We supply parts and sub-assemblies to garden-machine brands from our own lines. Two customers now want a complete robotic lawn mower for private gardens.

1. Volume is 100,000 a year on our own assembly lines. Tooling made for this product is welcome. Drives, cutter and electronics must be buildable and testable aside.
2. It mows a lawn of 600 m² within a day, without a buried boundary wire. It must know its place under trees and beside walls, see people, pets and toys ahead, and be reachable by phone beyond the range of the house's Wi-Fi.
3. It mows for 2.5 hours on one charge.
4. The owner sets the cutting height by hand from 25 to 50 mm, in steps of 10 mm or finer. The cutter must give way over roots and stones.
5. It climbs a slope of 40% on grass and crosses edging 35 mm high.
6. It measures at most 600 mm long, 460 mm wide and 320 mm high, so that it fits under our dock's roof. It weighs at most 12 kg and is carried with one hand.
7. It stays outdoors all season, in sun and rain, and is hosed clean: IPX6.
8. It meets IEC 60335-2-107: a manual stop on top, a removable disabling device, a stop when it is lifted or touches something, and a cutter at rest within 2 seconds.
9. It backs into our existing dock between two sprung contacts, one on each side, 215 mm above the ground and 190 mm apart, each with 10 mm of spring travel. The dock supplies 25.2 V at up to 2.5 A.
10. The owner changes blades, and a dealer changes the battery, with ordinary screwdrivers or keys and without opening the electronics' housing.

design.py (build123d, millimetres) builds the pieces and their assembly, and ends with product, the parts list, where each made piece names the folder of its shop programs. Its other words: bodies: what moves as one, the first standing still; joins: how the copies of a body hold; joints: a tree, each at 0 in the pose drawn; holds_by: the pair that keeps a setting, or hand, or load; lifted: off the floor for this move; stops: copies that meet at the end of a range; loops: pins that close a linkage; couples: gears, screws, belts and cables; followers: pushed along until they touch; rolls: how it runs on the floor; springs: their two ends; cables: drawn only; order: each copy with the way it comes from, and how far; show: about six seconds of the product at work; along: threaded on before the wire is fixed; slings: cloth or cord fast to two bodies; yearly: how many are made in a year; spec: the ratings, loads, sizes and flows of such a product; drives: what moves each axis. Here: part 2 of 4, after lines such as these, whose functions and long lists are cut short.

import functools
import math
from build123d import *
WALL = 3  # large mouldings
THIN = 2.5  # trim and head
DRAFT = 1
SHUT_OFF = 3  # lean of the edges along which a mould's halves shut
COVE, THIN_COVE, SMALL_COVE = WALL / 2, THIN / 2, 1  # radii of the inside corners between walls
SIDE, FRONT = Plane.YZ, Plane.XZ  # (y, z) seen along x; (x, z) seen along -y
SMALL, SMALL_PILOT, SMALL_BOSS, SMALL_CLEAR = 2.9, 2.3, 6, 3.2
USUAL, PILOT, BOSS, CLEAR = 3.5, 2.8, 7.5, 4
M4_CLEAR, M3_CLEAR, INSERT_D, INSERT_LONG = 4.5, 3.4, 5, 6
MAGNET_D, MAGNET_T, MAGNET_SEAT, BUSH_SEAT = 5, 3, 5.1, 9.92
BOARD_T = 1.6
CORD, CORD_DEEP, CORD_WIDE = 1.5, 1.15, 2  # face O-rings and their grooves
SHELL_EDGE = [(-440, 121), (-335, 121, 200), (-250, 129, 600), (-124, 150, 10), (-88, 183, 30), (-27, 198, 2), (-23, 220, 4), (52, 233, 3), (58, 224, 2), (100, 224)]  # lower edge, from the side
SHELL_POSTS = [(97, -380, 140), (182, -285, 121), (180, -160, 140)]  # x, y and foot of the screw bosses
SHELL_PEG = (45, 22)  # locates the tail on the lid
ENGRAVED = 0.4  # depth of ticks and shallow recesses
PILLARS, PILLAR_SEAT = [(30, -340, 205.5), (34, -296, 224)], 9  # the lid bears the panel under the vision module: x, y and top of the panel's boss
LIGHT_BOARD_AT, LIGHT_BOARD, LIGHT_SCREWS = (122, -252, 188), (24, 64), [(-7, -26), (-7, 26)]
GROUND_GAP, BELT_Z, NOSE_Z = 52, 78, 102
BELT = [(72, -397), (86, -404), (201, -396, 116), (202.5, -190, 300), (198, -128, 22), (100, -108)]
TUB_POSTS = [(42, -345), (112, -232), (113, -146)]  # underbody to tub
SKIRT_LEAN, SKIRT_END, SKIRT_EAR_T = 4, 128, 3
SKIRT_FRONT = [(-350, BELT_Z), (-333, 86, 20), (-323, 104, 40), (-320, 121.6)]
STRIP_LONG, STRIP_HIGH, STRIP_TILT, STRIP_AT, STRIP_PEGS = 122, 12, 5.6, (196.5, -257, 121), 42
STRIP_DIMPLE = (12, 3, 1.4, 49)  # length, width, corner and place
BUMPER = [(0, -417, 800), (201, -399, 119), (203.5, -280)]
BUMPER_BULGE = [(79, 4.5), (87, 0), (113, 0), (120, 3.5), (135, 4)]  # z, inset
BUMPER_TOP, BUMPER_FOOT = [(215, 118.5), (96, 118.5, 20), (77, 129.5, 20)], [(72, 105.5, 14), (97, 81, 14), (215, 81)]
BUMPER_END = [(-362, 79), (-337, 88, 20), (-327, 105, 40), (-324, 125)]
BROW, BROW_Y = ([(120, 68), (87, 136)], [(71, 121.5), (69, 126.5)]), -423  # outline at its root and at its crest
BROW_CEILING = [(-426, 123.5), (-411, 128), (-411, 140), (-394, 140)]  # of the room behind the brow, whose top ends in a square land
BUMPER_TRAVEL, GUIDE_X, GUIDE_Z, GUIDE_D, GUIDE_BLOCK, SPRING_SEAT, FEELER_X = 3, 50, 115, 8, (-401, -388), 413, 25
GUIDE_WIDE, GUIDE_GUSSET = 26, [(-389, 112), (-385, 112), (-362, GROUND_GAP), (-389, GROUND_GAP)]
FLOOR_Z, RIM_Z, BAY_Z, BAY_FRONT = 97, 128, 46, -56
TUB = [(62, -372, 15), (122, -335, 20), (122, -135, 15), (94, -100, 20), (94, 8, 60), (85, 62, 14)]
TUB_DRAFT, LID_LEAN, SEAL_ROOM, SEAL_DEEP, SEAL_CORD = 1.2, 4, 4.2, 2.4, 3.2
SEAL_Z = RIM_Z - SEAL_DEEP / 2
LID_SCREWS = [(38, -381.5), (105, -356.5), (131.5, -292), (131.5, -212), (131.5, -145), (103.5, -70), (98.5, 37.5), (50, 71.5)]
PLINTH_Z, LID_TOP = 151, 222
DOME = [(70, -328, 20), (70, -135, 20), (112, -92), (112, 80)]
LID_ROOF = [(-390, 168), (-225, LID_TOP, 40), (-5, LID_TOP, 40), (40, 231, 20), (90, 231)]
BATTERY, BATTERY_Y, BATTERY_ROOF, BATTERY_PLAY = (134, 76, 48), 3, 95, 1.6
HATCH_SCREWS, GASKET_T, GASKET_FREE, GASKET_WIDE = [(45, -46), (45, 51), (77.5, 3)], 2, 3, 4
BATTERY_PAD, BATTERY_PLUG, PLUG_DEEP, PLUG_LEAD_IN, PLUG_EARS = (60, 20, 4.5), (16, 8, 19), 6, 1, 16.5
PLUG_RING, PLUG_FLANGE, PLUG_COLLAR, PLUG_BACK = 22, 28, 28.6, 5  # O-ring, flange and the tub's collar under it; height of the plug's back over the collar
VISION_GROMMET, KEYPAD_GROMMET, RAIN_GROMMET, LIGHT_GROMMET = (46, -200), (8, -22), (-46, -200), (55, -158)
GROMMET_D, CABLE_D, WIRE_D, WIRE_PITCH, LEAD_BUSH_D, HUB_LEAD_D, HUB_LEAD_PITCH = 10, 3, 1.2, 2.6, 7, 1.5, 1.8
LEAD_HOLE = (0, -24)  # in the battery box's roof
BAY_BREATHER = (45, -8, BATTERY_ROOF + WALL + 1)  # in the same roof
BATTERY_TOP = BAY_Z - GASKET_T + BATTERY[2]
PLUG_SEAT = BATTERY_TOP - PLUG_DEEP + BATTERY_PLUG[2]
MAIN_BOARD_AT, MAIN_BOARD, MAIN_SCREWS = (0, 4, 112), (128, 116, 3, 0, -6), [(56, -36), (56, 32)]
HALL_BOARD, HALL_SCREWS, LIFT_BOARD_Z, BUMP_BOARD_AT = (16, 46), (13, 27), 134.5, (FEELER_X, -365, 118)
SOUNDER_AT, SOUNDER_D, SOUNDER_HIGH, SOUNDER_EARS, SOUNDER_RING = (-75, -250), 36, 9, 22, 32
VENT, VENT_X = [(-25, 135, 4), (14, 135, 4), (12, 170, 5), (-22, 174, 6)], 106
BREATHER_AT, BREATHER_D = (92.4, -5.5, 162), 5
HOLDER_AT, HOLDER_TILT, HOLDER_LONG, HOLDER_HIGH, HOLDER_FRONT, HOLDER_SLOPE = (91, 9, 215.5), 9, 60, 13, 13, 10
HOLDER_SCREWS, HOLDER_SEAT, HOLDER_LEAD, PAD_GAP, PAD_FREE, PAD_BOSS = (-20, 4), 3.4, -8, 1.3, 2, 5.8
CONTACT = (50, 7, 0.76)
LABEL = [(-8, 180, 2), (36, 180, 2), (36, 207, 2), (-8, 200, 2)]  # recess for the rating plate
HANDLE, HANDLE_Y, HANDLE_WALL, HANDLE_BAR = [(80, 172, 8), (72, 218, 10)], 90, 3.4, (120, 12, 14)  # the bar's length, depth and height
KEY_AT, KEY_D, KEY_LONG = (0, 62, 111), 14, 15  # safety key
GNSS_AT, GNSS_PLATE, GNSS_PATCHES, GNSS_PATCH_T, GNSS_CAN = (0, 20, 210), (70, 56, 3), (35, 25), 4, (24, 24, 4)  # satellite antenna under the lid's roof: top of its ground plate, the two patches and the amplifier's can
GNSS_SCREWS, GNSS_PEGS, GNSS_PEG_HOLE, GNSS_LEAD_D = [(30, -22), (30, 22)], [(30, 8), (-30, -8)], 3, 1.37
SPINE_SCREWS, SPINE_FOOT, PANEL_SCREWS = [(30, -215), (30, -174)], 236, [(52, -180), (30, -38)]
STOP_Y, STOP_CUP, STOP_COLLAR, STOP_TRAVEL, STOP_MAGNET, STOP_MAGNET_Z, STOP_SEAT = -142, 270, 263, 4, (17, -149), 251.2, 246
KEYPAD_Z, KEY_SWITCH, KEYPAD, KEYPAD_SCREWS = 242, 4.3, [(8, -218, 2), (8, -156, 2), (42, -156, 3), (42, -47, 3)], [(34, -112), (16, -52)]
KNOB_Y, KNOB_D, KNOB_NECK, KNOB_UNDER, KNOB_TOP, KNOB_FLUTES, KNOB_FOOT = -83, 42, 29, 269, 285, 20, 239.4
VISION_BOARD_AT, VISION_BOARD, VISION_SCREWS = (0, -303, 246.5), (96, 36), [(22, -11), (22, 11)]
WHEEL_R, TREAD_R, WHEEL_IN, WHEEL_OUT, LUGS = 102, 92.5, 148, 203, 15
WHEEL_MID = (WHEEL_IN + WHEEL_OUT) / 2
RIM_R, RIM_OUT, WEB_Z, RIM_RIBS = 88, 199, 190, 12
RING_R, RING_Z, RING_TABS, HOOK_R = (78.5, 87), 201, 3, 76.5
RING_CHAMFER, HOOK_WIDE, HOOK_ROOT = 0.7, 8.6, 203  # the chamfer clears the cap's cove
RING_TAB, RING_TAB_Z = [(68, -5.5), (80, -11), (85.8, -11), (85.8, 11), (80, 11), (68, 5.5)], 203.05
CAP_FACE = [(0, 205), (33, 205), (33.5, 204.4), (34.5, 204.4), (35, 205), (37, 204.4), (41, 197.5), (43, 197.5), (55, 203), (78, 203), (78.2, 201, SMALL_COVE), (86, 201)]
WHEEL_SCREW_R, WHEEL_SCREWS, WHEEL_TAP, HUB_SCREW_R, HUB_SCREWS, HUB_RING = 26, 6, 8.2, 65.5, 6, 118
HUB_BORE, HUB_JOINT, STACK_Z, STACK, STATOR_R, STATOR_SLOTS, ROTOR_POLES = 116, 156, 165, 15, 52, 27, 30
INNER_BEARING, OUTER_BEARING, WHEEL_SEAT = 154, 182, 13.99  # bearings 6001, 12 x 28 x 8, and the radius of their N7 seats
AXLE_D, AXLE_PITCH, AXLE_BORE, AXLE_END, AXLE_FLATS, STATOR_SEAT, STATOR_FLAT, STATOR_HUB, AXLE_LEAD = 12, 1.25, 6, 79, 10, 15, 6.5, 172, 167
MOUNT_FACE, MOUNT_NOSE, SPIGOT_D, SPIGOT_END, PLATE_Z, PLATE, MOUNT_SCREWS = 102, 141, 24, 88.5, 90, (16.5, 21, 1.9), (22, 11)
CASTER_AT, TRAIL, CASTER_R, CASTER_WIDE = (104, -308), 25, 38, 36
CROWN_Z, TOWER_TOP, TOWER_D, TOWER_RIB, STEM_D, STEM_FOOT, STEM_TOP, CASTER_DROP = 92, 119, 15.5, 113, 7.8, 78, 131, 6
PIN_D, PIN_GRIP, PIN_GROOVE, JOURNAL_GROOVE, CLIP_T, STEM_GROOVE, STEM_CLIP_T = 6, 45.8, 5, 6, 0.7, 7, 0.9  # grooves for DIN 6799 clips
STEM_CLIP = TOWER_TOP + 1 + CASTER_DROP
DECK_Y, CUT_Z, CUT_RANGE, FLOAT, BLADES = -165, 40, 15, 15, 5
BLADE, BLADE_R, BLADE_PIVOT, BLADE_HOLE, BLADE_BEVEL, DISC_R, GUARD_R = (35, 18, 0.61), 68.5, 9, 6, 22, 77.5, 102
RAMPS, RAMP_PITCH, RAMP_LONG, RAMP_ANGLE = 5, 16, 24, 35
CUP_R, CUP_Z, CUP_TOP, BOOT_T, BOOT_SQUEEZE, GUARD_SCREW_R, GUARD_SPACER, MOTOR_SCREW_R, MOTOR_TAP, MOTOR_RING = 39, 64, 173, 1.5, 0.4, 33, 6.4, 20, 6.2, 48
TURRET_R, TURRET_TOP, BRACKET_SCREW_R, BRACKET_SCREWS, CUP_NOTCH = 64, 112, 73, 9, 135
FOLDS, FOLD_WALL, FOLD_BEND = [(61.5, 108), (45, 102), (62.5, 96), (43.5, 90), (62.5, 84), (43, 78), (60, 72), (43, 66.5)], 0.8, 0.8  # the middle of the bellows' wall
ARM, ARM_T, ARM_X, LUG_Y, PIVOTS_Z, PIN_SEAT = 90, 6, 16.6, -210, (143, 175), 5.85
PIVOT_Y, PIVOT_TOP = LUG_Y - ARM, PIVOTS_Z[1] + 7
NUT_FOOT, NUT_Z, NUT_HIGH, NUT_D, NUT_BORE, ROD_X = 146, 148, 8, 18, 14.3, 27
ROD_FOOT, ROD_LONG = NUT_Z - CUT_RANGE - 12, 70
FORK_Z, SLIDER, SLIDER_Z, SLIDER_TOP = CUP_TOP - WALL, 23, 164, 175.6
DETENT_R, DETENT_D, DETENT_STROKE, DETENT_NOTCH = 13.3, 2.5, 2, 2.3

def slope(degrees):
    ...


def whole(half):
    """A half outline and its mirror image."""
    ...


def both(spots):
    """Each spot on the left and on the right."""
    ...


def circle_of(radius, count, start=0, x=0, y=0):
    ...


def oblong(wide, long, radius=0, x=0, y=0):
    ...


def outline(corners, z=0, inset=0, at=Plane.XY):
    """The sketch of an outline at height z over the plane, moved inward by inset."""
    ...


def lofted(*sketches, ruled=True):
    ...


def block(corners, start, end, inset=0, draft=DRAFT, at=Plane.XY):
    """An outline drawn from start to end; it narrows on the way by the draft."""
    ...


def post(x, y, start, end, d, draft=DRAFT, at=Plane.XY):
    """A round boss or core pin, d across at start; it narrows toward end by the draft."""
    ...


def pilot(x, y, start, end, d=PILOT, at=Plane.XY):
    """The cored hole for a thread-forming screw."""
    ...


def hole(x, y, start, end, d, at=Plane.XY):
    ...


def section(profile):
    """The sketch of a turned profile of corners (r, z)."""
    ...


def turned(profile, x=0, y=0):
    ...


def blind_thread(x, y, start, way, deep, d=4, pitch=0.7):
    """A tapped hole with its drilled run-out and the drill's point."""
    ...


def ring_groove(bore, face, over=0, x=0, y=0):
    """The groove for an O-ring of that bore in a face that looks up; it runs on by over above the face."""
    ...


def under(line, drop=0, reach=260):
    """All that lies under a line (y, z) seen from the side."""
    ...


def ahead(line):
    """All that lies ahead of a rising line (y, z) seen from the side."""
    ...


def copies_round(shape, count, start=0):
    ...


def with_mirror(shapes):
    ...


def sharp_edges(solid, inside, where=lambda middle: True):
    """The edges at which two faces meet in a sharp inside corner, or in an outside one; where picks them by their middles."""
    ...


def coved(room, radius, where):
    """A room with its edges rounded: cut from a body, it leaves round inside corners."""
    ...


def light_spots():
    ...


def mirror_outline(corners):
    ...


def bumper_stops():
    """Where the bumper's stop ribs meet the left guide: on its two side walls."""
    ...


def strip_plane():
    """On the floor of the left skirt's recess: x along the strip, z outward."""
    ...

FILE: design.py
def skirt_hull(inset):
    return block(whole(BELT[1:]), BELT_Z - inset, 160 + inset, inset * (1 - slope(SKIRT_LEAN)), SKIRT_LEAN)


def skirt_bounds():
    """The skirt seen from the side; it narrows toward the mower's middle."""
    top = [(c[0], c[1] - 0.8, *c[2:]) for c in SHELL_EDGE[2:3]]
    corners = [(-100, BELT_Z), (-100, 149), (-124, 149), *top, *reversed(SKIRT_FRONT)]
    return block(corners, 205, SKIRT_END, 0, 0.6, SIDE)


def strip_recess():
    """Outline of the recess, on the strip's plane; it runs out at the skirt's upper edge."""
    return [(-STRIP_LONG / 2 - 3, -STRIP_HIGH / 2 - 2.5, 4), (STRIP_LONG / 2 + 6, -STRIP_HIGH / 2 - 2.5, 6), (STRIP_LONG / 2 + 22, 22), (-STRIP_LONG / 2 - 1, 22)]


def make_side_skirt(side=1):
    ears, plane = SHELL_POSTS[1:], strip_plane()
    pegs = [plane.from_local_coords((u, 0, 0)) for u in (-STRIP_PEGS, STRIP_PEGS)]
    with BuildPart() as skirt:
        add(skirt_hull(0))
        add(skirt_hull(WALL) - block(strip_recess(), -THIN, 8, -1.5, -20, plane), mode=Mode.SUBTRACT)
        add(block(strip_recess(), 0, 8, 0, -20, plane), mode=Mode.SUBTRACT)
        add(skirt_bounds(), mode=Mode.INTERSECT)
        add([block(oblong(14, SKIRT_EAR_T - 0.2, 0, y, z - SKIRT_EAR_T / 2), x - 7, 205, 0, -0.6, SIDE) & (skirt_hull(1.5) - block(strip_recess(), -1, 8, -1, -20, plane)) for x, y, z in ears])
        add([hole(x, y, z - 5, z + 2, CLEAR) for x, y, z in ears] + [hole(p.Y, p.Z, 190, 205, 4.3, SIDE) for p in pegs], mode=Mode.SUBTRACT)
        if side < 0:
            mirror(about=Plane.YZ, mode=Mode.REPLACE)
    return skirt.part


def make_side_skirt_right():
    return make_side_skirt(-1)


def make_side_strip():
    corners = oblong(STRIP_LONG, STRIP_HIGH, 4.5)
    with BuildPart() as strip:
        loft([outline(corners, 0), outline(corners, 5.5, 0.3), outline(corners, 8, 1.6), outline(corners, 9, 3.6)], ruled=True)
        add(coved(block(corners, 0, 6.5, 2.4, 6), THIN_COVE, lambda p: p.Z > 1), mode=Mode.SUBTRACT)
        add([post(u, 0, -4.5, 7, 3.94, -0.5) for u in (-STRIP_PEGS, STRIP_PEGS)])  # pegs
        add(block(oblong(*STRIP_DIMPLE), 8.4, 10, draft=0), mode=Mode.SUBTRACT)
    return strip.part


def bumper_hull(inset, ceiling=None):
    band = lofted(*(outline(whole(BUMPER), z, bulge + inset) for z, bulge in BUMPER_BULGE))
    base, crest = (whole(half) for half in BROW)
    brow = lofted(outline(base, 402 - inset, at=FRONT), outline(crest, -BROW_Y - inset, at=FRONT))
    return band.fuse(brow & under(ceiling) if ceiling else brow)


def bumper_bounds():
    """The bumper seen from the front; it narrows toward its ends."""
    top, foot = [(c[0], c[1] + 1, *c[2:]) for c in BUMPER_TOP], BUMPER_FOOT
    corners = [*top, *reversed(mirror_outline(top)), *reversed(mirror_outline(foot)), *foot]
    return block(corners, 425, 310, 0, 0.6, FRONT) & ahead(BUMPER_END)


def bumper_rib():
    """Stiffens the left wing."""
    wedge = block([(67, 108.2), (220, 108.2), (220, 112.4), (67, 112.4)], 422, 345, 0, 0.8, FRONT)
    return (wedge & bumper_hull(2)) - block(whole(BUMPER), 100, 120, 12, 0)


def make_bumper():
    posts, feelers = both([(GUIDE_X, GUIDE_Z)]), both([(FEELER_X, GUIDE_Z)])
    end, shoulder, tip = -GUIDE_BLOCK[1] - 0.1, -GUIDE_BLOCK[0] + BUMPER_TRAVEL + 0.1, -TUB[0][1] + BUMPER_TRAVEL + 1
    with BuildPart() as bumper:
        add(bumper_hull(0) & bumper_bounds())
        add(bumper_hull(WALL + 0.2, BROW_CEILING), mode=Mode.SUBTRACT)
        inside = [post(x, z, start, 424, d, -0.5, FRONT) for x, z in posts for start, d in ((end, GUIDE_D), (shoulder, GUIDE_D + 2))]  # guide and stop
        inside += [block(oblong(*rib, 0, x, z), SPRING_SEAT, 424, 0, -DRAFT, FRONT) for x, z in posts for rib in ((GUIDE_WIDE - 4, 2), (2, 15))]  # spring seats
        inside += with_mirror([block(oblong(2.2, 12, 0, x, GUIDE_Z), shoulder, 424, 0, -0.6, FRONT) for x in bumper_stops()])  # stop ribs
        inside += [post(x, z, tip, 424, 8, -0.5, FRONT) for x, z in feelers]  # carry the magnets
        outside = block(oblong(200, 40, y=GUIDE_Z), 405, 430, 0, 0, FRONT) - bumper_hull(1.5)
        add([boss - outside for boss in inside])
        add(with_mirror([bumper_rib()]))
        add([pilot(x, z, end, 418, PILOT, FRONT) for x, z in posts] + [pilot(x, z, tip, 418, 4.4, FRONT) for x, z in feelers], mode=Mode.SUBTRACT)
        add([hole(x, z, tip, tip + MAGNET_T, MAGNET_SEAT, FRONT) for x, z in feelers], mode=Mode.SUBTRACT)
    return bumper.part


# ---------------------------------------------------------------- chassis, inside

def tub_hull(inset):
    """The tub's body under its rim: a shallow tray over the deck and a deep bay at the back."""
    front = under([(-400, FLOOR_Z + inset), (BAY_FRONT - 1.2 + inset, FLOOR_Z + inset, 6 + inset), (BAY_FRONT + inset, 30)])
    return block(whole(TUB), RIM_Z, BAY_Z + inset, inset, TUB_DRAFT) - front


def battery_box(wall):
    wide, long, _ = BATTERY
    return block(oblong(wide + 2 * BATTERY_PLAY, long + 2 * BATTERY_PLAY, 3, y=BATTERY_Y), BAY_Z + (1 if wall else 0), BATTERY_ROOF + wall, -wall, 0.8)


def bracket_spots():
    return [*circle_of(BRACKET_SCREW_R, BRACKET_SCREWS, 270, y=DECK_Y), *both([(32, PIVOT_Y)])]


def mount_spots():
    return [(a * MOUNT_SCREWS[0], WHEEL_R + b * MOUNT_SCREWS[1]) for a in (1, -1) for b in (1, -1)]


def main_spots():
    return [(x, MAIN_BOARD_AT[1] + y) for x, y in both(MAIN_SCREWS)]


def plug_spots():
    return circle_of(PLUG_EARS, 2, 0, *LEAD_HOLE)


def hall_places():
    """Where the sensors of the two lift boards and the two bumper boards lie."""
    return both([(*CASTER_AT, LIFT_BOARD_Z), BUMP_BOARD_AT])


def hall_spots():
    return [(x, y + v, z) for x, y, z in hall_places() for v in HALL_SCREWS]


def sounder_spots():
    return [(x, y, FLOOR_Z + WALL + SOUNDER_HIGH - BOARD_T) for x, y in circle_of(SOUNDER_EARS, 2, 90, *SOUNDER_AT)]


def axle_bores():
    """The spigot's bore, the O-ring's recess and the screw holes of the left axle seat."""
    bores = [post(0, WHEEL_R, 88, MOUNT_FACE, SPIGOT_D, -0.5, SIDE), hole(0, WHEEL_R, MOUNT_FACE - 1.6, MOUNT_FACE, SPIGOT_D + 5, SIDE)]
    return bores + [pilot(y, z, MOUNT_FACE, 92, PILOT, SIDE) for y, z in mount_spots()]

def make_tub():
    plan, floor, ledge = whole(TUB), FLOOR_Z + WALL - 1, RIM_Z - SEAL_DEEP - WALL
    rod_top, (key_x, key_y, key_z) = NUT_Z - CUT_RANGE - 1, KEY_AT
    with BuildPart() as tub:
        add(tub_hull(0))
        add(block(plan, RIM_Z, ledge, -SEAL_ROOM - 2.2))
        fillet(sharp_edges(tub.part, True), COVE)
        add([post(x, y, RIM_Z, RIM_Z - 14, 9.5) for x, y in both(LID_SCREWS)])

        # seats of the axle mounts and of the safety key
        seat = [post(0, WHEEL_R, MOUNT_FACE, 85, 32.5, -DRAFT, SIDE), *(post(y, z, MOUNT_FACE, 85, BOSS, -DRAFT, SIDE) for y, z in mount_spots())]
        add([*with_mirror(seat), post(key_x, key_z, -key_y - 11, 5 - key_y, KEY_D + 5, -DRAFT, FRONT)])
        add([coved(tub_hull(WALL), COVE, lambda p: p.Z < ledge), block(plan, RIM_Z - SEAL_DEEP, RIM_Z, -SEAL_ROOM, 0) - block(plan, RIM_Z - 5, RIM_Z + 1, 0, 0)], mode=Mode.SUBTRACT)

        # standing on the floor: turret, battery box, towers, bosses and ribs
        add([post(0, DECK_Y, TURRET_TOP, floor, 2 * (TURRET_R + WALL), -DRAFT), battery_box(WALL)])
        fillet(tub.edges(Select.NEW), COVE)
        standing = [post(x, y, TOWER_TOP, floor, TOWER_D, -DRAFT) for x, y in [*both([CASTER_AT]), (0, KNOB_Y)]] + [post(x, y, CROWN_Z + 1, floor, TOWER_D, -DRAFT) for x, y in both([CASTER_AT])]
        standing += [post(ROD_X, KNOB_Y, rod_top, floor, 10.5, -0.6)]
        standing += [post(x, y, TURRET_TOP + BOOT_T, floor, BOSS, -DRAFT) for x, y in bracket_spots()]
        standing += [post(x, y, FLOOR_Z + 14, floor, BOSS, -DRAFT) for x, y in both(TUB_POSTS)] + [post(x, y, BAY_Z + 14, BAY_Z + 1, 8.5, -DRAFT) for x, y in both(HATCH_SCREWS)]
        standing += [post(x, y, z, floor, SMALL_BOSS, -0.6) for x, y, z in hall_spots()] + [post(x, y, MAIN_BOARD_AT[2], BATTERY_ROOF + 1, SMALL_BOSS, -DRAFT) for x, y in main_spots()]
        standing += [post(x, y, z, floor, SMALL_BOSS, -DRAFT) for x, y, z in sounder_spots()] + [post(x, y, PLUG_SEAT, BATTERY_ROOF + 1, SMALL_BOSS, -DRAFT) for x, y in plug_spots()]
        standing += [post(*LEAD_HOLE, PLUG_SEAT, BATTERY_ROOF + 1, PLUG_COLLAR, -DRAFT), post(*BAY_BREATHER, BATTERY_ROOF + 1, 9, -DRAFT)]
        ribs = [oblong(60, 2, 0, 90.5, -190), oblong(2, 70, 0, 55, -98)]
        add(standing + with_mirror([block(rib, FLOOR_Z + 10, floor, 0, -DRAFT) for rib in ribs]))

        # the casters' towers are tied to each other and to the walls
        x, y = CASTER_AT
        ties = [oblong(244, 2, 0, 0, y), *(oblong(2, 200, 0, side * x, y + 60) for side in (1, -1))]
        add([block(tie, TOWER_RIB, floor, 0, -DRAFT) & tub_hull(WALL / 2) for tie in ties])

        holes = with_mirror(axle_bores())
        holes += [post(0, DECK_Y, TURRET_TOP, FLOOR_Z, 2 * TURRET_R, -DRAFT), coved(battery_box(0), COVE, lambda p: p.Z > BATTERY_TOP), post(*LEAD_HOLE, BATTERY_ROOF - 1, PLUG_SEAT, 19.4, 0.5)]
        holes += [post(key_x, key_z, -key_y, -key_y - 12, KEY_D, -0.5, FRONT), *(hole(x, y, FLOOR_Z, FLOOR_Z + WALL, 3) for r, n in ((5, 5), (11, 11)) for x, y in circle_of(r, n, 0, *SOUNDER_AT))]
        holes += [ring_groove(SOUNDER_RING, FLOOR_Z + WALL, 0, *SOUNDER_AT), ring_groove(PLUG_RING, PLUG_SEAT, 0, *LEAD_HOLE), hole(*BAY_BREATHER, BATTERY_ROOF - 1, BREATHER_D)]
        for x, y in both([CASTER_AT]):
            holes += [hole(x, y, TOWER_TOP, TOWER_TOP - 9, BUSH_SEAT), hole(x, y, CROWN_Z + 1, CROWN_Z + 10, BUSH_SEAT), post(x, y, TOWER_TOP - 9, CROWN_Z + 10, 9, DRAFT)]
        holes += [hole(0, KNOB_Y, TOWER_TOP, TOWER_TOP - 10, BUSH_SEAT), post(0, KNOB_Y, TOWER_TOP - 10, floor + 1, 9.4), hole(ROD_X, KNOB_Y, rod_top, ROD_FOOT, PIN_D - 0.06), pilot(ROD_X, KNOB_Y, ROD_FOOT, floor + 1, 5)]
        holes += [pilot(x, y, RIM_Z, RIM_Z - 12) for x, y in both(LID_SCREWS)] + [pilot(x, y, TURRET_TOP + BOOT_T, floor + 1) for x, y in bracket_spots()]
        holes += [pilot(x, y, FLOOR_Z, FLOOR_Z + 11.5) for x, y in both(TUB_POSTS)] + [pilot(x, y, BAY_Z, BAY_Z + 11.5) for x, y in both(HATCH_SCREWS)]
        holes += [pilot(x, y, FLOOR_Z, z - 14.5, 3.2) for x, y, z in hall_spots() if z > RIM_Z]
        holes += [pilot(x, y, z, z - 8.8, SMALL_PILOT) for x, y, z in sounder_spots()] + [pilot(x, y, PLUG_SEAT, PLUG_SEAT - 8.8, SMALL_PILOT) for x, y in plug_spots()]
        holes += [pilot(x, y, z, z - 12 if z > RIM_Z else floor + 1, SMALL_PILOT) for x, y, z in hall_spots()] + [pilot(x, y, MAIN_BOARD_AT[2], BATTERY_ROOF + WALL, SMALL_PILOT) for x, y in main_spots()]
        add(holes, mode=Mode.SUBTRACT)
    return tub.part


def make_lid_seal():
    """A round cord, soft enough not to spread the rims between their screws. Drawn as moulded; the lid squeezes it by a quarter."""
    groove = outline(whole(TUB), SEAL_Z, -SEAL_ROOM / 2).outer_wire()
    with BuildPart() as seal:
        with BuildSketch(Plane(groove @ 0, (groove % 0).cross(Axis.Z.direction), groove % 0)):
            Circle(SEAL_CORD / 2)
        sweep(path=groove)
    return seal.part


def lid_hull(inset):
    above = block(oblong(300, 500, y=-160), PLINTH_Z - inset, 260, draft=0) - block(whole(DOME), PLINTH_Z - 5, 261, inset, 3)
    return (block(whole(TUB), RIM_Z, 240, inset, LID_LEAN) & under(LID_ROOF, inset)) - above


def holder_plane(side=1):
    """On the lid's pad: x along the contact holder toward the tail, z outward."""
    x, y, z = HOLDER_AT
    return Plane((side * x, y, z), (0, math.cos(math.radians(HOLDER_TILT)), math.sin(math.radians(HOLDER_TILT))), (side, 0, 0))


def holder_outline():
    return oblong(HOLDER_LONG, HOLDER_HIGH, 2)


def tail_holes():
    """For the left contact holder's screws and lead, and for the breather."""
    pad = holder_plane()
    return [*(pilot(u, 0, 0, -9, SMALL_PILOT, pad) for u in HOLDER_SCREWS), hole(HOLDER_LEAD, 0, 1, -9, 4, pad), hole(*BREATHER_AT[1:], 87, 96, BREATHER_D, SIDE)]


def handle_well():
    """The fingers reach up through it, ahead of the handle's bar."""
    (long, deep, high), top = HANDLE_BAR, HANDLE[1][1]
    return block(oblong(long, 30, 3, y=HANDLE_Y - deep - 15), top - high, 260, 0, -DRAFT) - lid_hull(0)


def handle():
    """A collar round the hand's pocket; its roof ends in a bar of channel section, between two cheeks."""
    (long, deep, high), top = HANDLE_BAR, HANDLE[1][1]
    collar = block(whole(HANDLE), -HANDLE_Y, -50, 0, -DRAFT, FRONT) - block(whole(HANDLE), -HANDLE_Y - 1, -50, HANDLE_WALL, DRAFT, FRONT)
    bar = oblong(long + 2 * HANDLE_WALL, high - 1, 0, 0, top - (high + 1) / 2)
    channel = oblong(long, high - 2 * HANDLE_WALL, 2, 0, top - high / 2)
    ribs = [block(oblong(1.4, 10, 0, x, 176), -HANDLE_Y + 1, -50, 0, -0.6, FRONT) for x in (-30, 0, 30)]
    solid = collar.fuse(block(bar, -HANDLE_Y, -50, 0.7, -DRAFT, FRONT), *ribs)
    slots = [block(oblong(10, 14, 0, x, HANDLE[0][1]), -HANDLE_Y - 1, 5 - y, 0, DRAFT, FRONT) for x, y in both(LID_SCREWS[-1:])]  # a driver reaches the lid screws through them
    return solid - [handle_well(), *slots, coved(block(channel, -HANDLE_Y, deep - HANDLE_WALL - HANDLE_Y, 0.3, DRAFT, FRONT), SMALL_COVE, lambda p: p.Y < HANDLE_Y - 1)]


def gnss_spots(spots):
    return [(GNSS_AT[0] + x, GNSS_AT[1] + y) for x, y in spots]


def gnss_seat():
    """Four bosses under the roof for the satellite antenna, and two pointed pegs that locate it."""
    z, r = GNSS_AT[2], GNSS_PEG_HOLE / 2 - 0.15
    tip, top = z - BOARD_T - 2, LID_ROOF[-1][1]
    bosses = [post(x, y, z, top, SMALL_BOSS, -DRAFT) - pilot(x, y, z, top, SMALL_PILOT) for x, y in gnss_spots(both(GNSS_SCREWS))]
    pegs = [turned([(0, tip), (r - 0.7, tip), (r - 0.05, tip + 1.2), (r + (top - z) * slope(DRAFT), top), (0, top)], x, y) for x, y in gnss_spots(GNSS_PEGS)]
    return [s & lid_hull(WALL / 2) for s in bosses + pegs]


def make_lid():
    top, ceiling = LID_TOP - 1, LID_TOP - WALL
    detent, pad = (0, KNOB_Y + DETENT_R), holder_plane()
    rod_stop, rod_end = SLIDER_Z + CUT_RANGE + 1, ROD_FOOT + ROD_LONG + 0.8
    with BuildPart() as lid:
        add(lid_hull(0))
        add(block(whole(TUB), RIM_Z + WALL, RIM_Z, -SEAL_ROOM - 2.2))
        fillet(sharp_edges(lid.part, True), COVE)
        add([post(x, y, RIM_Z + WALL, RIM_Z, 11) for x, y in both(LID_SCREWS)])

        # tail: a vent and a contact pad on each side, and the handle
        vent = block(VENT, VENT_X, 86, 0, -DRAFT, SIDE) - block(VENT, VENT_X + 1, 85, 2.4, DRAFT, SIDE)
        bars = [block(oblong(1.6, 36, 0, y, 153), VENT_X - 2, 86, 0, -DRAFT, SIDE) for y in (-12, 1)] + [block(oblong(35, 1.6, 0, -5, 153), VENT_X - 4, 86, 0, -DRAFT, SIDE)]
        frame = holder_outline()
        seat = [block(frame, -PAD_GAP, -12, 0, -DRAFT, pad) - block(frame, 0, -12, 1.8, DRAFT, pad), *(post(u, 0, 0, -12, PAD_BOSS, -DRAFT, pad) for u in HOLDER_SCREWS)]
        add(with_mirror([vent, *bars, *seat, post(*BREATHER_AT[1:], BREATHER_AT[0], 86, 9, -DRAFT, SIDE)]))
        add(handle())
        add(with_mirror([block(LABEL, 80, 100, draft=0, at=SIDE) - lid_hull(ENGRAVED)]), mode=Mode.SUBTRACT)

        # nose: pillars under the vision module, the foremost webbed to the dome, and posts for the light boards
        pillars = [(x, y, z - PILLAR_SEAT) for x, y, z in both(PILLARS)]
        webs = [block(oblong(2, 14, 0, x, y + 9), z - 12, PLINTH_Z - 1, 0, -0.6) for x, y, z in pillars[:2]]
        add([*(post(x, y, z, PLINTH_Z - 1, 9, -DRAFT) for x, y, z in pillars), *webs, *(post(x, y, z, PLINTH_Z - 1, SMALL_BOSS, -DRAFT) for x, y, z in light_spots())])
        add(coved(lid_hull(WALL), COVE, lambda p: p.Z > RIM_Z + WALL), mode=Mode.SUBTRACT)
        add(gnss_seat())

        # on top: spindle bearing, detent, stop button's guide, keypad bosses and the shell's sockets
        standing = [post(0, KNOB_Y, 232, top, TOWER_D, -DRAFT), post(*detent, KNOB_FOOT - 0.3, top, 9.5, -DRAFT), post(0, STOP_Y, STOP_SEAT, top, 12, -DRAFT)]
        standing += [post(x, y, KEYPAD_Z, top, SMALL_BOSS, -DRAFT) for x, y in both(KEYPAD_SCREWS)] + [post(x, y, 239, 226.5, 9, -DRAFT) for x, y in both([SHELL_PEG])]
        add([*standing, *(post(x, y, SPINE_FOOT, top, 12, -DRAFT) for x, y in both(SPINE_SCREWS)), post(ROD_X, KNOB_Y, rod_stop, top, 10.5, -0.6)])
        holes = [turned([(0, ceiling), (BUSH_SEAT / 2, ceiling), (BUSH_SEAT / 2, 229.6), (4.2, 229.6), (4.2, 232), (0, 232)], 0, KNOB_Y), pilot(*detent, KNOB_FOOT, LID_TOP, 4.3)]
        holes += [post(0, STOP_Y, STOP_SEAT - 6 - STOP_TRAVEL, STOP_SEAT, 7, -0.5), post(0, STOP_Y, STOP_SEAT - 8.5 - STOP_TRAVEL, ceiling, 7, -DRAFT), post(ROD_X, KNOB_Y, rod_end, rod_stop, PIN_D + 0.1, -0.7), pilot(ROD_X, KNOB_Y, rod_end, ceiling, 5.4)]
        holes += [pilot(x, y, KEYPAD_Z, LID_TOP, SMALL_PILOT) for x, y in both(KEYPAD_SCREWS)] + [post(x, y, 228, 240, 4.4, -DRAFT) for x, y in both([SHELL_PEG])]
        holes += [hole(x, y, RIM_Z, RIM_Z + 5, CLEAR) for x, y in both(LID_SCREWS)] + [hole(x, y, ceiling - 1, SPINE_FOOT, CLEAR) for x, y in both(PANEL_SCREWS + SPINE_SCREWS)]
        holes += [post(x, y, SPINE_FOOT - WALL, ceiling - 1, 7.6, -DRAFT) for x, y in both(SPINE_SCREWS)]
        holes += [hole(x, y, ceiling - 1, LID_TOP + 1, GROMMET_D) for x, y in (VISION_GROMMET, RAIN_GROMMET, *both([KEYPAD_GROMMET, LIGHT_GROMMET]))]
        holes += [h for x, y, z in pillars for h in (pilot(x, y, z, z - 11.5), post(x, y, z - 14, PLINTH_Z - WALL, 4, -DRAFT))]
        holes += [h for x, y, z in light_spots() for h in (pilot(x, y, z, z - 10, SMALL_PILOT), pilot(x, y, PLINTH_Z - WALL - COVE, z - 12.5, 3.2))]
        holes += with_mirror(tail_holes())
        add(holes, mode=Mode.SUBTRACT)
    return lid.part


def holder_face():
    """The sloping face that carries the charging strip."""
    rise = math.radians(HOLDER_SLOPE)
    return Plane((0, 0, HOLDER_FRONT - HOLDER_LONG / 2 * slope(HOLDER_SLOPE)), (math.cos(rise), 0, -math.sin(rise)), (math.sin(rise), 0, math.cos(rise)))


def make_contact():
    long, wide, thick = CONTACT
    with BuildPart() as strip:
        with BuildSketch():
            RectangleRounded(long, wide, 1.5)
        extrude(amount=thick)
    return strip.part


def make_contact_holder():
    corners, face = holder_outline(), holder_face()
    below = lambda depth: block(oblong(90, 30), -depth, -30, 0, 0, face)
    with BuildPart() as holder:
        add(block(corners, 0, 20, 0, DRAFT) & below(0))
        add(block(corners, 0, 20, 2, DRAFT) & below(2.2), mode=Mode.SUBTRACT)
        add([post(u, 0, 0, 20, 9.4, -DRAFT) & below(1) for u in HOLDER_SCREWS])
        add(block(oblong(CONTACT[0] + 0.3, CONTACT[1] + 0.3, 1.6), -0.4, 1, 0, -15, face), mode=Mode.SUBTRACT)
        add([h for u in HOLDER_SCREWS for h in (hole(u, 0, 0, HOLDER_SEAT, SMALL_CLEAR), post(u, 0, HOLDER_SEAT, 20, 6, -DRAFT))] + [hole(HOLDER_LEAD, 0, 0, 20, 3)], mode=Mode.SUBTRACT)
    return holder.part


def holder_gasket_holes():
    return [*((u, PAD_BOSS + 0.2) for u in HOLDER_SCREWS), (HOLDER_LEAD, 4)]


def make_holder_gasket():
    """Closed-cell foam, drawn as cut; the holder squeezes it by a third."""
    with BuildPart() as gasket:
        extrude(outline(holder_outline()), PAD_FREE, dir=(0, 0, 1))
        add([hole(u, 0, 0, PAD_FREE, d) for u, d in holder_gasket_holes()], mode=Mode.SUBTRACT)
    return gasket.part


def make_tower_cap():
    """Stretched over a caster's tower, it keeps out the water that creeps up the stem."""
    r, roof = TOWER_D / 2, STEM_TOP + 1.6
    with BuildPart() as cap:
        revolve(section([(0, roof + 1.2), (r + 1.05, roof + 1.2, 1), (r + 1.45, TOWER_RIB), (r + 0.15, TOWER_RIB), (r - 0.2, TOWER_RIB + 0.6), (r - 0.2, TOWER_TOP - 0.5), (r - 0.05, TOWER_TOP), (r - 0.25, roof), (0, roof)]), Axis.Z)
    return cap.part


def make_safety_key():
    """A soft plug that grips in the tub's socket; its magnet enables the drives."""
    with BuildPart() as key:
        revolve(section([(0, MAGNET_T), (MAGNET_SEAT / 2, MAGNET_T), (MAGNET_SEAT / 2, 0), (KEY_D / 2 - 0.5, 0), (KEY_D / 2 + 0.1, 1.5), (KEY_D / 2 + 0.35, KEY_LONG), (12, KEY_LONG),
                         (12, KEY_LONG + THIN), (KEY_D / 2 - 2, KEY_LONG + THIN), (KEY_D / 2 - 2.3, MAGNET_T + 2), (0, MAGNET_T + 2)]), Axis.Z)
    return key.part


def hatch_outline():
    return oblong(BATTERY[0] + 34, BATTERY[1] + 35, 16, y=BATTERY_Y)


def make_hatch():
    """Its rim locates gasket and battery, and six spacers set the gasket's squeeze."""
    top, spots = BAY_Z - GASKET_T, both(HATCH_SCREWS)
    wide, long, _ = BATTERY
    ribs = [oblong(2, long + 8, 0, x, BATTERY_Y) for x in (-69, -23, 23, 69)] + [oblong(wide + 6, 2, 0, 0, BATTERY_Y + k * (long / 2 + 3)) for k in (-1, 0, 1)]
    with BuildPart() as hatch:
        add(block(hatch_outline(), top, top - WALL))
        add([block(rib, top - WALL - 2.5, top - 1, 0, -2) for rib in ribs] + [post(x, y, BAY_Z, top - 1, BOSS, -DRAFT) for x, y in spots])
        add(block(gasket_outline(), top - 1, BAY_Z - 0.4) - block(gasket_outline(), top - 1, BAY_Z, 1.6, -DRAFT))
        add([post(x, y, top - WALL, BAY_Z, CLEAR, -DRAFT) for x, y in spots], mode=Mode.SUBTRACT)
    return hatch.part


def gasket_outline(wider=0):
    return oblong(BATTERY[0] + 4 + 2 * wider, BATTERY[1] + 4 + 2 * wider, 3 + wider, y=BATTERY_Y)


def make_hatch_gasket():
    """Closed-cell foam, drawn as cut; the hatch squeezes it by a third."""
    with BuildPart() as gasket:
        extrude(outline(gasket_outline(GASKET_WIDE)), GASKET_FREE, dir=(0, 0, 1))
        extrude(outline(gasket_outline()), GASKET_FREE, dir=(0, 0, 1), mode=Mode.SUBTRACT)
    return gasket.part


def make_battery_pad():
    """Drawn as cut; the hatch squeezes it by a third."""
    with BuildPart() as pad:
        with BuildSketch():
            RectangleRounded(*BATTERY_PAD[:2], 4)
        extrude(amount=BATTERY_PAD[2])
    return pad.part


# ---------------------------------------------------------------- circuit boards

def board(corners, holes):
    with BuildPart() as plate:
        extrude(outline(corners), BOARD_T, dir=(0, 0, 1))
        add([hole(x, y, 0, BOARD_T, d) for x, y, d in holes], mode=Mode.SUBTRACT)
    return plate.part


BOARDS = {  # outline and holes (x, y, d)
    "main": (oblong(*MAIN_BOARD), [(x, y, SMALL_CLEAR) for x, y in both(MAIN_SCREWS)]),
    "vision": (oblong(*VISION_BOARD, 2), [(x, y, CLEAR) for x, y in both(VISION_SCREWS)]),
    "hall": (oblong(*HALL_BOARD, 1.5, y=20), [(0, y, SMALL_CLEAR) for y in HALL_SCREWS]),
    "light": (oblong(*LIGHT_BOARD, 2), [(x, y, SMALL_CLEAR) for x, y in LIGHT_SCREWS]),
    "keypad": (whole(KEYPAD), [*((x, y, SMALL_CLEAR) for x, y in both(KEYPAD_SCREWS)), (0, KNOB_Y + 2, 38), (0, STOP_Y, 15)]),
}


def make_main_board():
    return board(*BOARDS["main"])


def make_vision_board():
    return board(*BOARDS["vision"])


def make_hall_board():
    return board(*BOARDS["hall"])


def make_light_board():
    return board(*BOARDS["light"])


def make_keypad_board():
    return board(*BOARDS["keypad"])


# ---------------------------------------------------------------- drive wheel, and its hub motor

def make_wheel_rim():
    web, inner = WEB_Z + WALL, RIM_R - 3.4
    with BuildPart() as rim:
        revolve(section([(17.8, WEB_Z), (inner - 0.3, WEB_Z, COVE), (inner + 0.3, WHEEL_IN), (RIM_R - 0.6, WHEEL_IN), (RIM_R, WHEEL_MID), (RIM_R - 0.5, RIM_OUT), (inner, RIM_OUT), (inner - 0.2, web, COVE), (17.8, web)]), Axis.Z)
        rib = lofted(outline(oblong(4, 1.8, x=inner - 1), WHEEL_IN + 6), outline(oblong(21, 2.6, x=inner - 9.5), WEB_Z + 1))
        add(copies_round(rib, RIM_RIBS, 15))
        fillet(rim.edges(Select.NEW), SMALL_COVE)
        add([hole(x, y, WEB_Z, web, M4_CLEAR) for x, y in circle_of(WHEEL_SCREW_R, WHEEL_SCREWS)], mode=Mode.SUBTRACT)
        add(copies_round(block(oblong(3.2, 9, x=HOOK_R + 1.45), WEB_Z, web, draft=0), RING_TABS, 60), mode=Mode.SUBTRACT)  # the trim ring's hooks pass
    return rim.part


def make_tyre():
    def lug(end, shrink):
        tooth = lambda cut: [(TREAD_R - 1.5, -4.2 + cut), (WHEEL_R - cut, -1.7 + cut), (WHEEL_R - cut, 1.7 - cut), (TREAD_R - 1.5, 4.2 - cut)]
        return lofted(outline(tooth(0), WHEEL_MID), outline(tooth(shrink), end))
    with BuildPart() as tyre:
        revolve(section([(RIM_R - 0.6, WHEEL_IN), (TREAD_R - 0.6, WHEEL_IN), (TREAD_R, WHEEL_MID), (TREAD_R - 0.6, WHEEL_OUT), (RIM_R - 0.4, WHEEL_OUT), (RIM_R - 0.5, RIM_OUT), (RIM_R, WHEEL_MID)]), Axis.Z)
        add(copies_round(lug(WHEEL_OUT, 0.4), LUGS, 180 / LUGS) + copies_round(lug(WHEEL_IN, 0.4), LUGS))
    return tyre.part


def cap_slots():
    """The trim ring's hooks pass through them."""
    return copies_round(block(oblong(4.2, 9, x=HOOK_R + 1.3), RIM_OUT - 1, 204, 0, -DRAFT), RING_TABS, 60)


def make_wheel_cap():
    back = [(86, RIM_OUT), (76.4, RIM_OUT), (76.2, 201, SMALL_COVE), (55.4, 201), (43.4, 195.5), (39.9, 195.5), (35.6, 202.8, SMALL_COVE), (0, 202.8)]
    with BuildPart() as cap:
        revolve(section(CAP_FACE + back), Axis.Z)
        add(cap_slots(), mode=Mode.SUBTRACT)
    return cap.part


def hook_taper(inner, outer, foot):
    """A hook's width between two radii: it narrows toward the tip, since the mould shuts along its sides."""
    return block(oblong(outer - inner, HOOK_WIDE, x=(inner + outer) / 2), HOOK_ROOT, foot, 0, SHUT_OFF)


def ring_hook():
    """An arm from the ring through cap and rim, with a barb whose sloping back draws it tight behind the rim's web."""
    back = HOOK_R + 2.3
    profile = [(back - 0.2, WEB_Z - 2.5), (HOOK_R + 0.9, WEB_Z - 2.5), (HOOK_R - 0.7, WEB_Z - 0.8), (HOOK_R - 0.7, WEB_Z - 0.3), (HOOK_R + 0.2, WEB_Z + 0.15), (HOOK_R + 0.4, 202.8),
               (back + RING_CHAMFER, 202.8), (back + RING_CHAMFER, RING_Z), (back, RING_Z - RING_CHAMFER)]
    return block(profile, -5, 5, draft=0, at=FRONT) & hook_taper(HOOK_R - 5, HOOK_R + 5, WEB_Z - 3)


def make_trim_ring():
    inner, outer = RING_R
    with BuildPart() as ring:
        revolve(section([(inner, RING_Z + RING_CHAMFER), (inner + RING_CHAMFER, RING_Z), (outer, RING_Z), (outer - 0.1, 203.2), (outer - 0.7, 203.8), (inner + 0.1, 203.8)]), Axis.Z)
        add(copies_round(block(RING_TAB, RING_TAB_Z, 205.3, 0, 20), RING_TABS))
        add(copies_round(ring_hook(), RING_TABS, 60))
    return ring.part


def make_hub_shell():
    r, end, seat = HUB_BORE / 2, WEB_Z, OUTER_BEARING
    ears, bosses = circle_of(HUB_SCREW_R, HUB_SCREWS), circle_of(WHEEL_SCREW_R, WHEEL_SCREWS)
    with BuildPart() as shell:
        revolve(section([(0, end + 4), (17.4, end + 4), (17.6, end), (r + 2.4, end, 2), (r + 3.2, HUB_JOINT + WALL), (r + 5.8, HUB_JOINT + WALL), (r + 6, HUB_JOINT), (r + 0.5, HUB_JOINT), (r, HUB_JOINT + 0.5),
                         (r, STACK_Z + STACK + 1), (r - 1.5, STACK_Z + STACK + 1), (r - 1.8, end - WALL), (17.8, end - WALL), (17.5, seat), (14.4, seat), (WHEEL_SEAT, seat + 0.4), (WHEEL_SEAT, seat + 8), (11.5, seat + 8), (11.5, seat + 9.2), (0, seat + 9.2)]), Axis.Z)
        add([post(x, y, HUB_JOINT, HUB_JOINT + 7, 9.5, 2) for x, y in ears] + [post(x, y, end - WHEEL_TAP - 4.2, end - 1, 8, -2) for x, y in bosses])
        add([hole(x, y, HUB_JOINT, HUB_JOINT + 7, 4) for x, y in ears] + [blind_thread(x, y, end, -1, WHEEL_TAP) for x, y in bosses], mode=Mode.SUBTRACT)
    return shell.part


def make_hub_cover():
    r, back, seat = HUB_BORE / 2, HUB_JOINT - WALL, INNER_BEARING
    ears = circle_of(HUB_SCREW_R, HUB_SCREWS)
    with BuildPart() as cover:
        revolve(section([(10, seat - 10), (16.5, seat - 10), (17, back), (r + 5.8, back), (r + 6, HUB_JOINT), (r - 0.03, HUB_JOINT), (r - 0.03, HUB_JOINT + 2.6), (r - 0.43, HUB_JOINT + 3), (r - 2.6, HUB_JOINT + 3), (r - 3, HUB_JOINT),
                         (17.8, HUB_JOINT), (17.5, seat + 8), (14.4, seat + 8), (WHEEL_SEAT, seat + 7.6), (WHEEL_SEAT, seat), (13, seat), (13, seat - 8), (10, seat - 8)]), Axis.Z)
        add([post(x, y, HUB_JOINT, back, 9.5, 3) for x, y in ears])
        add([ring_groove(HUB_RING, HUB_JOINT), *(post(x, y, back, HUB_JOINT, M4_CLEAR, -3) for x, y in ears)], mode=Mode.SUBTRACT)
    return cover.part


def make_axle():
    r, bore, end, shoulder = AXLE_D / 2, AXLE_BORE / 2, OUTER_BEARING + 8, INNER_BEARING + 8
    lead_way = turned([(0, 10), (LEAD_BUSH_D / 2, 10), (LEAD_BUSH_D / 2, 0), (0, -LEAD_BUSH_D / 2 * slope(20))])
    with BuildPart() as axle:
        revolve(section([(bore, AXLE_END), (r - 0.9, AXLE_END), (r, AXLE_END + 0.9), (r, shoulder), (8.5, shoulder), (8.5, STATOR_HUB), (STATOR_SEAT / 2, STATOR_HUB), (STATOR_SEAT / 2, OUTER_BEARING - 0.7),
                         (STATOR_SEAT / 2 - 0.5, OUTER_BEARING - 0.2), (r, OUTER_BEARING - 0.2), (r, end - 0.5), (r - 0.5, end), (bore, end)]), Axis.Z)
        flats = [block(oblong(4, 14, x=side * (AXLE_FLATS / 2 + 2)), AXLE_END, PLATE_Z + 1, draft=0) for side in (1, -1)]
        add([*flats, block(oblong(4, 14, x=STATOR_FLAT + 2), STATOR_HUB, OUTER_BEARING, draft=0)], mode=Mode.SUBTRACT)
        add(lead_way.rotate(Axis.Y, 90).moved(Location((0, 0, AXLE_LEAD))), mode=Mode.SUBTRACT)  # the leads come out to the windings
    return axle.part


def make_axle_sleeve():
    """Spacer between mount and bearing: its flange presses the O-ring in the mount's nose, and the wheel's seal runs on it."""
    bore, flange = AXLE_D / 2 + 0.05, MOUNT_NOSE + 2
    with BuildPart() as sleeve:
        revolve(section([(bore, MOUNT_NOSE), (9.5, MOUNT_NOSE), (9.5, flange), (7.5, flange), (7.5, INNER_BEARING - 0.8), (7.1, INNER_BEARING), (bore, INNER_BEARING)]), Axis.Z)
    return sleeve.part


def make_axle_mount():
    face, r = MOUNT_FACE + 4, SPIGOT_D / 2 - 0.15
    across, high = MOUNT_SCREWS
    with BuildPart() as mount:
        add(block(oblong(2 * high + 11, 2 * across + 11, 5), MOUNT_FACE, face, 0, 2))
        revolve(section([(0, SPIGOT_END), (r - 0.8, SPIGOT_END), (r - 0.3, SPIGOT_END + 0.6), (r, MOUNT_FACE), (11.5, face), (10, MOUNT_NOSE),
                         (AXLE_D / 2 + CORD_WIDE, MOUNT_NOSE), (AXLE_D / 2 + CORD_WIDE - 0.1, MOUNT_NOSE - CORD_DEEP), (0, MOUNT_NOSE - CORD_DEEP)]), Axis.Z)
        add([lofted(outline(oblong(*base), face - 1), outline(oblong(*tip), MOUNT_NOSE - 5)) for base, tip in (((31, 3.6), (21, 2.2)), ((3.6, 50), (2.2, 21)))])
        add(block(oblong(PLATE[0] + 0.2, 30), SPIGOT_END, PLATE_Z, draft=0), mode=Mode.SUBTRACT)
        add([hole(0, 0, SPIGOT_END, MOUNT_NOSE, AXLE_D + 0.03), *(post(z - WHEEL_R, y, face, MOUNT_FACE, CLEAR, -3) for y, z in mount_spots())], mode=Mode.SUBTRACT)
    return mount.part


def make_torque_plate():
    wide, long, thick = PLATE
    with BuildPart() as plate:
        with BuildSketch():
            RectangleRounded(wide, long, 4)
            with BuildSketch(mode=Mode.SUBTRACT):
                Circle(AXLE_D / 2 + 0.1)
                Rectangle(AXLE_FLATS + 0.15, 20, mode=Mode.INTERSECT)
        extrude(amount=thick)
    return plate.part

# ---------------------------------------------------------------- caster

def fork_hull(inset):
    wide = PIN_GRIP - 0.4
    return block(oblong(wide, TRAIL + 32, 7, y=TRAIL / 2 - 1), CASTER_R - 12 - inset, CROWN_Z - inset, inset - 0.2)


def fork_underside():
    """What lies under the legs' outline."""
    return under([(-30, CROWN_Z - 12), (-8, CROWN_Z - 12, 8), (TRAIL - 7, CASTER_R - 9, 6), (TRAIL + 8, CASTER_R - 9, 6), (TRAIL + 10, CROWN_Z - 11, 3), (50, CROWN_Z - 11)], reach=40)


def make_caster_fork():
    with BuildPart() as fork:
        add(fork_hull(0))
        add([coved(fork_hull(3.5), COVE, lambda p: p.Z > STEM_FOOT), fork_underside()], mode=Mode.SUBTRACT)
        add([post(0, 0, STEM_FOOT - 2, CROWN_Z - 1, 14.5, -DRAFT), block(oblong(39, 2.4), STEM_FOOT + 3, CROWN_Z - 1, 0, -DRAFT), block(oblong(2.4, TRAIL + 26, y=TRAIL / 2 - 1), STEM_FOOT + 5, CROWN_Z - 1, 0, -DRAFT)])
        add([hole(0, 0, STEM_FOOT, CROWN_Z, STEM_D - 0.08), post(0, 0, CROWN_Z - 1, CROWN_Z, STEM_D - 0.08, -20), hole(TRAIL, CASTER_R, -30, 30, PIN_D + 0.1, SIDE)], mode=Mode.SUBTRACT)
    return fork.part


def make_caster_stem():
    r, root, groove = STEM_D / 2, STEM_GROOVE / 2, STEM_CLIP
    with BuildPart() as stem:
        revolve(section([(0, STEM_FOOT), (r - 0.5, STEM_FOOT), (r, STEM_FOOT + 0.5), (r, groove), (root, groove), (root, groove + STEM_CLIP_T + 0.05), (r, groove + STEM_CLIP_T + 0.05), (r, STEM_TOP - 0.4), (r - 0.4, STEM_TOP),
                         (MAGNET_SEAT / 2, STEM_TOP), (MAGNET_SEAT / 2, STEM_TOP - MAGNET_T + 1), (0, STEM_TOP - MAGNET_T + 1)]), Axis.Z)
    return stem.part


def make_caster_wheel():
    half, r = CASTER_WIDE / 2, CASTER_R - 6
    side = [(PIN_D / 2 + 0.1, 0), (PIN_D / 2 + 0.27, half + 0.5), (6, half + 0.5), (6.3, 1.5), (r - 3, 1.5), (r - 2.6, half), (r - 0.6, half), (r, 0)]
    with BuildPart() as wheel:
        revolve(section(side + [(u, -v) for u, v in reversed(side[1:-1])]), Axis.Z)
        add([rib for way in (1, -1) for rib in copies_round(block(oblong(r - 7, 1.6, x=r / 2 + 1.5), way * (half - 4), 0, 0, -DRAFT), 6)])
    return wheel.part


def make_caster_tyre():
    half, r = CASTER_WIDE / 2, CASTER_R - 6
    with BuildPart() as tyre:
        with BuildSketch(Plane.XZ):
            with BuildLine():
                Polyline((r + 0.8, half), (r - 0.6, half), (r, 0), (r - 0.6, -half), (r + 0.8, -half))
                ThreePointArc((r + 0.8, -half), (CASTER_R, 0), (r + 0.8, half))
            make_face()
        revolve(axis=Axis.Z)
    return tyre.part


def make_pivot_pin():
    r, root = PIN_D / 2 - 0.03, PIN_GROOVE / 2
    with BuildPart() as pin:
        revolve(section([(0, 2), (4.6, 2), (5, 1.6), (5, 0), (r, 0), (r, -PIN_GRIP), (root, -PIN_GRIP), (root, -PIN_GRIP - CLIP_T - 0.05), (r, -PIN_GRIP - CLIP_T - 0.05), (r, -PIN_GRIP - 2.5), (r - 0.5, -PIN_GRIP - 3), (0, -PIN_GRIP - 3)]), Axis.Z)
    return pin.part


# ---------------------------------------------------------------- cutting deck, built round the disc's axis

def make_deck_bracket():
    """Clamps the bellows on the turret, and carries the arms' front pins."""
    base, pivot = TURRET_TOP + BOOT_T, PIVOT_Y - DECK_Y
    tower, spots = oblong(2 * ARM_X - 1.6, 20, 3, y=pivot), [(x, y - DECK_Y) for x, y in bracket_spots()]
    with BuildPart() as bracket:
        with BuildSketch(Plane.XY.offset(base)):
            Circle(TURRET_R + 6)
            with Locations(*spots):
                Circle(6.5)
            Polygon(*whole([(33, pivot - 13), (33, pivot + 8), (22, -TURRET_R)]), align=None)
            Circle(TURRET_R - 6, mode=Mode.SUBTRACT)
        extrude(amount=WALL)
        rib = [(TURRET_R, base + 1), (TURRET_R + 2.6, base + 1), (TURRET_R + 2.4, base + 3 * WALL), (TURRET_R + 0.2, base + 3 * WALL)]
        add(turned(rib) - block(oblong(56, 30, y=-TURRET_R), base + WALL + 2, base + 4 * WALL, 0, -20))  # stiffens the ring over the seal; it is low under the arms
        add(block(tower, PIVOT_TOP, base + 1, 0, -0.6))
        add([lofted(outline(oblong(3, 70, x=x, y=pivot + 42), base + 1), outline(oblong(2.2, 3, x=x, y=pivot + 9), PIVOTS_Z[1] - 12)) for x in (-8, 8)])
        fillet(sharp_edges(bracket.part, True, lambda p: abs(p.Z - base - WALL) < 0.1), SMALL_COVE)
        add(block(tower, PIVOT_TOP - WALL, base, WALL, -0.6), mode=Mode.SUBTRACT)
        add([hole(x, y, base, base + WALL, CLEAR) for x, y in spots] + [hole(pivot, z, -30, 30, PIN_SEAT, SIDE) for z in PIVOTS_Z], mode=Mode.SUBTRACT)
    return bracket.part


def make_deck_arm():
    with BuildPart() as arm:
        with BuildSketch():
            SlotCenterToCenter(ARM, 12)
        extrude(amount=ARM_T / 2, both=True)
        add([block(oblong(ARM - 12, 7, 2), way * 1.4, way * ARM_T, 0, -3) for way in (1, -1)], mode=Mode.SUBTRACT)
        with Locations((ARM / 2, 0), (-ARM / 2, 0)):
            Hole(PIN_D / 2)  # reamed; the pins are 0.06 under
    return arm.part


def cup_notch():
    """Where the motor's lead leaves the cup."""
    return block([(-4, CUP_NOTCH, 3.5), (4, CUP_NOTCH, 3.5), (6, CUP_TOP + 1), (-6, CUP_TOP + 1)], CUP_R - 8, CUP_R + 4, draft=0, at=SIDE)


def make_motor_cup():
    lug, screw, floor = LUG_Y - DECK_Y, KNOB_Y - DECK_Y, CUP_Z + WALL
    with BuildPart() as cup:
        add(post(0, 0, CUP_TOP, CUP_Z, 2 * CUP_R + 1, 0.6))
        add([block(oblong(4.2, 22, 0, side * (ARM_X - 2.4), lug + 4), CUP_TOP, PIVOTS_Z[0] - 7, 0, 0.6) for side in (1, -1)])
        add([block(oblong(4.2, 14, 0, side * (ARM_X - 2.4), lug), CUP_TOP, PIVOT_TOP, 0, 0.6) for side in (1, -1)])
        add(block(oblong(41, screw - 14, 4, y=screw / 2 + 23), CUP_TOP, FORK_Z))  # fork that the float slider holds
        add([lofted(outline(oblong(2.6, screw - 24, x=x, y=screw / 2 + 18), FORK_Z + 1), outline(oblong(1.8, 3, x=x, y=CUP_R - 7), FORK_Z - 34)) for x in (-19, 19)])
        add([coved(post(0, 0, CUP_TOP, floor, 2 * CUP_R - 4.6, 0.6), COVE, lambda p: p.Z < FORK_Z), block(oblong(SLIDER + 0.5, 40, 8, y=screw + 6), FORK_Z - 1, CUP_TOP + 1, draft=0)], mode=Mode.SUBTRACT)
        add(cup_notch(), mode=Mode.SUBTRACT)
        add([post(x, y, floor + 9, floor - 1, BOSS, -DRAFT) for x, y in circle_of(GUARD_SCREW_R, 4, 45)])
        holes = [hole(0, 0, CUP_Z, floor, 26), ring_groove(MOTOR_RING, floor), *(hole(x, y, CUP_Z, floor, M4_CLEAR) for x, y in circle_of(MOTOR_SCREW_R, 3, 30))]
        holes += [pilot(x, y, CUP_Z, CUP_Z + 10) for x, y in circle_of(GUARD_SCREW_R, 4, 45)] + [hole(lug, z, -30, 30, PIN_SEAT, SIDE) for z in PIVOTS_Z]
        add(holes, mode=Mode.SUBTRACT)
    return cup.part


def bellows_room(inset=0):
    """The section of all that lies within the middle of the bellows' wall."""
    top, foot = TURRET_TOP + 10, CUP_Z - 10
    return outline([(20, top), (FOLDS[0][0], top), *((r, z, FOLD_BEND) for r, z in FOLDS), (FOLDS[-1][0], foot), (20, foot)], inset=inset, at=Plane.XZ)


def make_bellows():
    """Its thin, deep folds follow the deck with about 1 N. Its two flanges are drawn as moulded; bracket and guard squeeze them by a fifth."""
    top, foot, flange, half = TURRET_TOP, CUP_Z, BOOT_T + BOOT_SQUEEZE, FOLD_WALL / 2
    between = lambda inner, outer, low, high: section([(inner, low), (outer, low), (outer, high), (inner, high)])
    folds = (bellows_room(-half) - bellows_room(half)) & between(30, TURRET_R, foot, top)
    with BuildPart() as bellows:
        revolve(folds + between(FOLDS[0][0] - half, TURRET_R + WALL, top, top + flange) + between(26, FOLDS[-1][0] + half, foot - flange, foot), Axis.Z)
        add([hole(x, y, foot - flange, foot, GUARD_SPACER + 0.2) for x, y in circle_of(GUARD_SCREW_R, 4, 45)], mode=Mode.SUBTRACT)
    return bellows.part


def under_ramps():
    """What lies under the guard's skirt and under the ramps ahead of it."""
    long = RAMP_LONG + 30
    return under([(-GUARD_R - long, CUT_Z - 2 + long * slope(RAMP_ANGLE)), (-GUARD_R, CUT_Z - 2), (2 * GUARD_R, CUT_Z - 2)])


def make_guard():
    """Ramps ahead of its skirt lift the deck over roots and stones."""
    top, spots, crest = CUP_Z - BOOT_T, circle_of(GUARD_SCREW_R, 4, 45), CUT_Z - 1 + RAMP_LONG * slope(RAMP_ANGLE)
    fins = [block(oblong(3.2, RAMP_LONG + 12, 0, (k - RAMPS // 2) * RAMP_PITCH, 6 - GUARD_R - RAMP_LONG / 2), CUT_Z - 2, crest) for k in range(RAMPS)]
    with BuildPart() as guard:
        revolve(section([(26, top), (46, top), (GUARD_R - 1, top - 7, 6), (GUARD_R, CUT_Z - 2), (26, CUT_Z - 2)]), Axis.Z)
        add([fin - under_ramps() for fin in fins])
        revolve(section([(0, CUT_Z - 2), (GUARD_R - 2.6, CUT_Z - 2), (GUARD_R - 3.6, top - 9.6, 3.5), (45.8, top - WALL), (0, top - WALL)]), Axis.Z, mode=Mode.SUBTRACT)
        add([post(x, y, CUP_Z, top - 1, GUARD_SPACER, -DRAFT) for x, y in spots])  # spacers that set the bellows' squeeze
        add([post(x, y, top - WALL, CUP_Z, CLEAR, DRAFT) for x, y in spots], mode=Mode.SUBTRACT)
    return guard.part
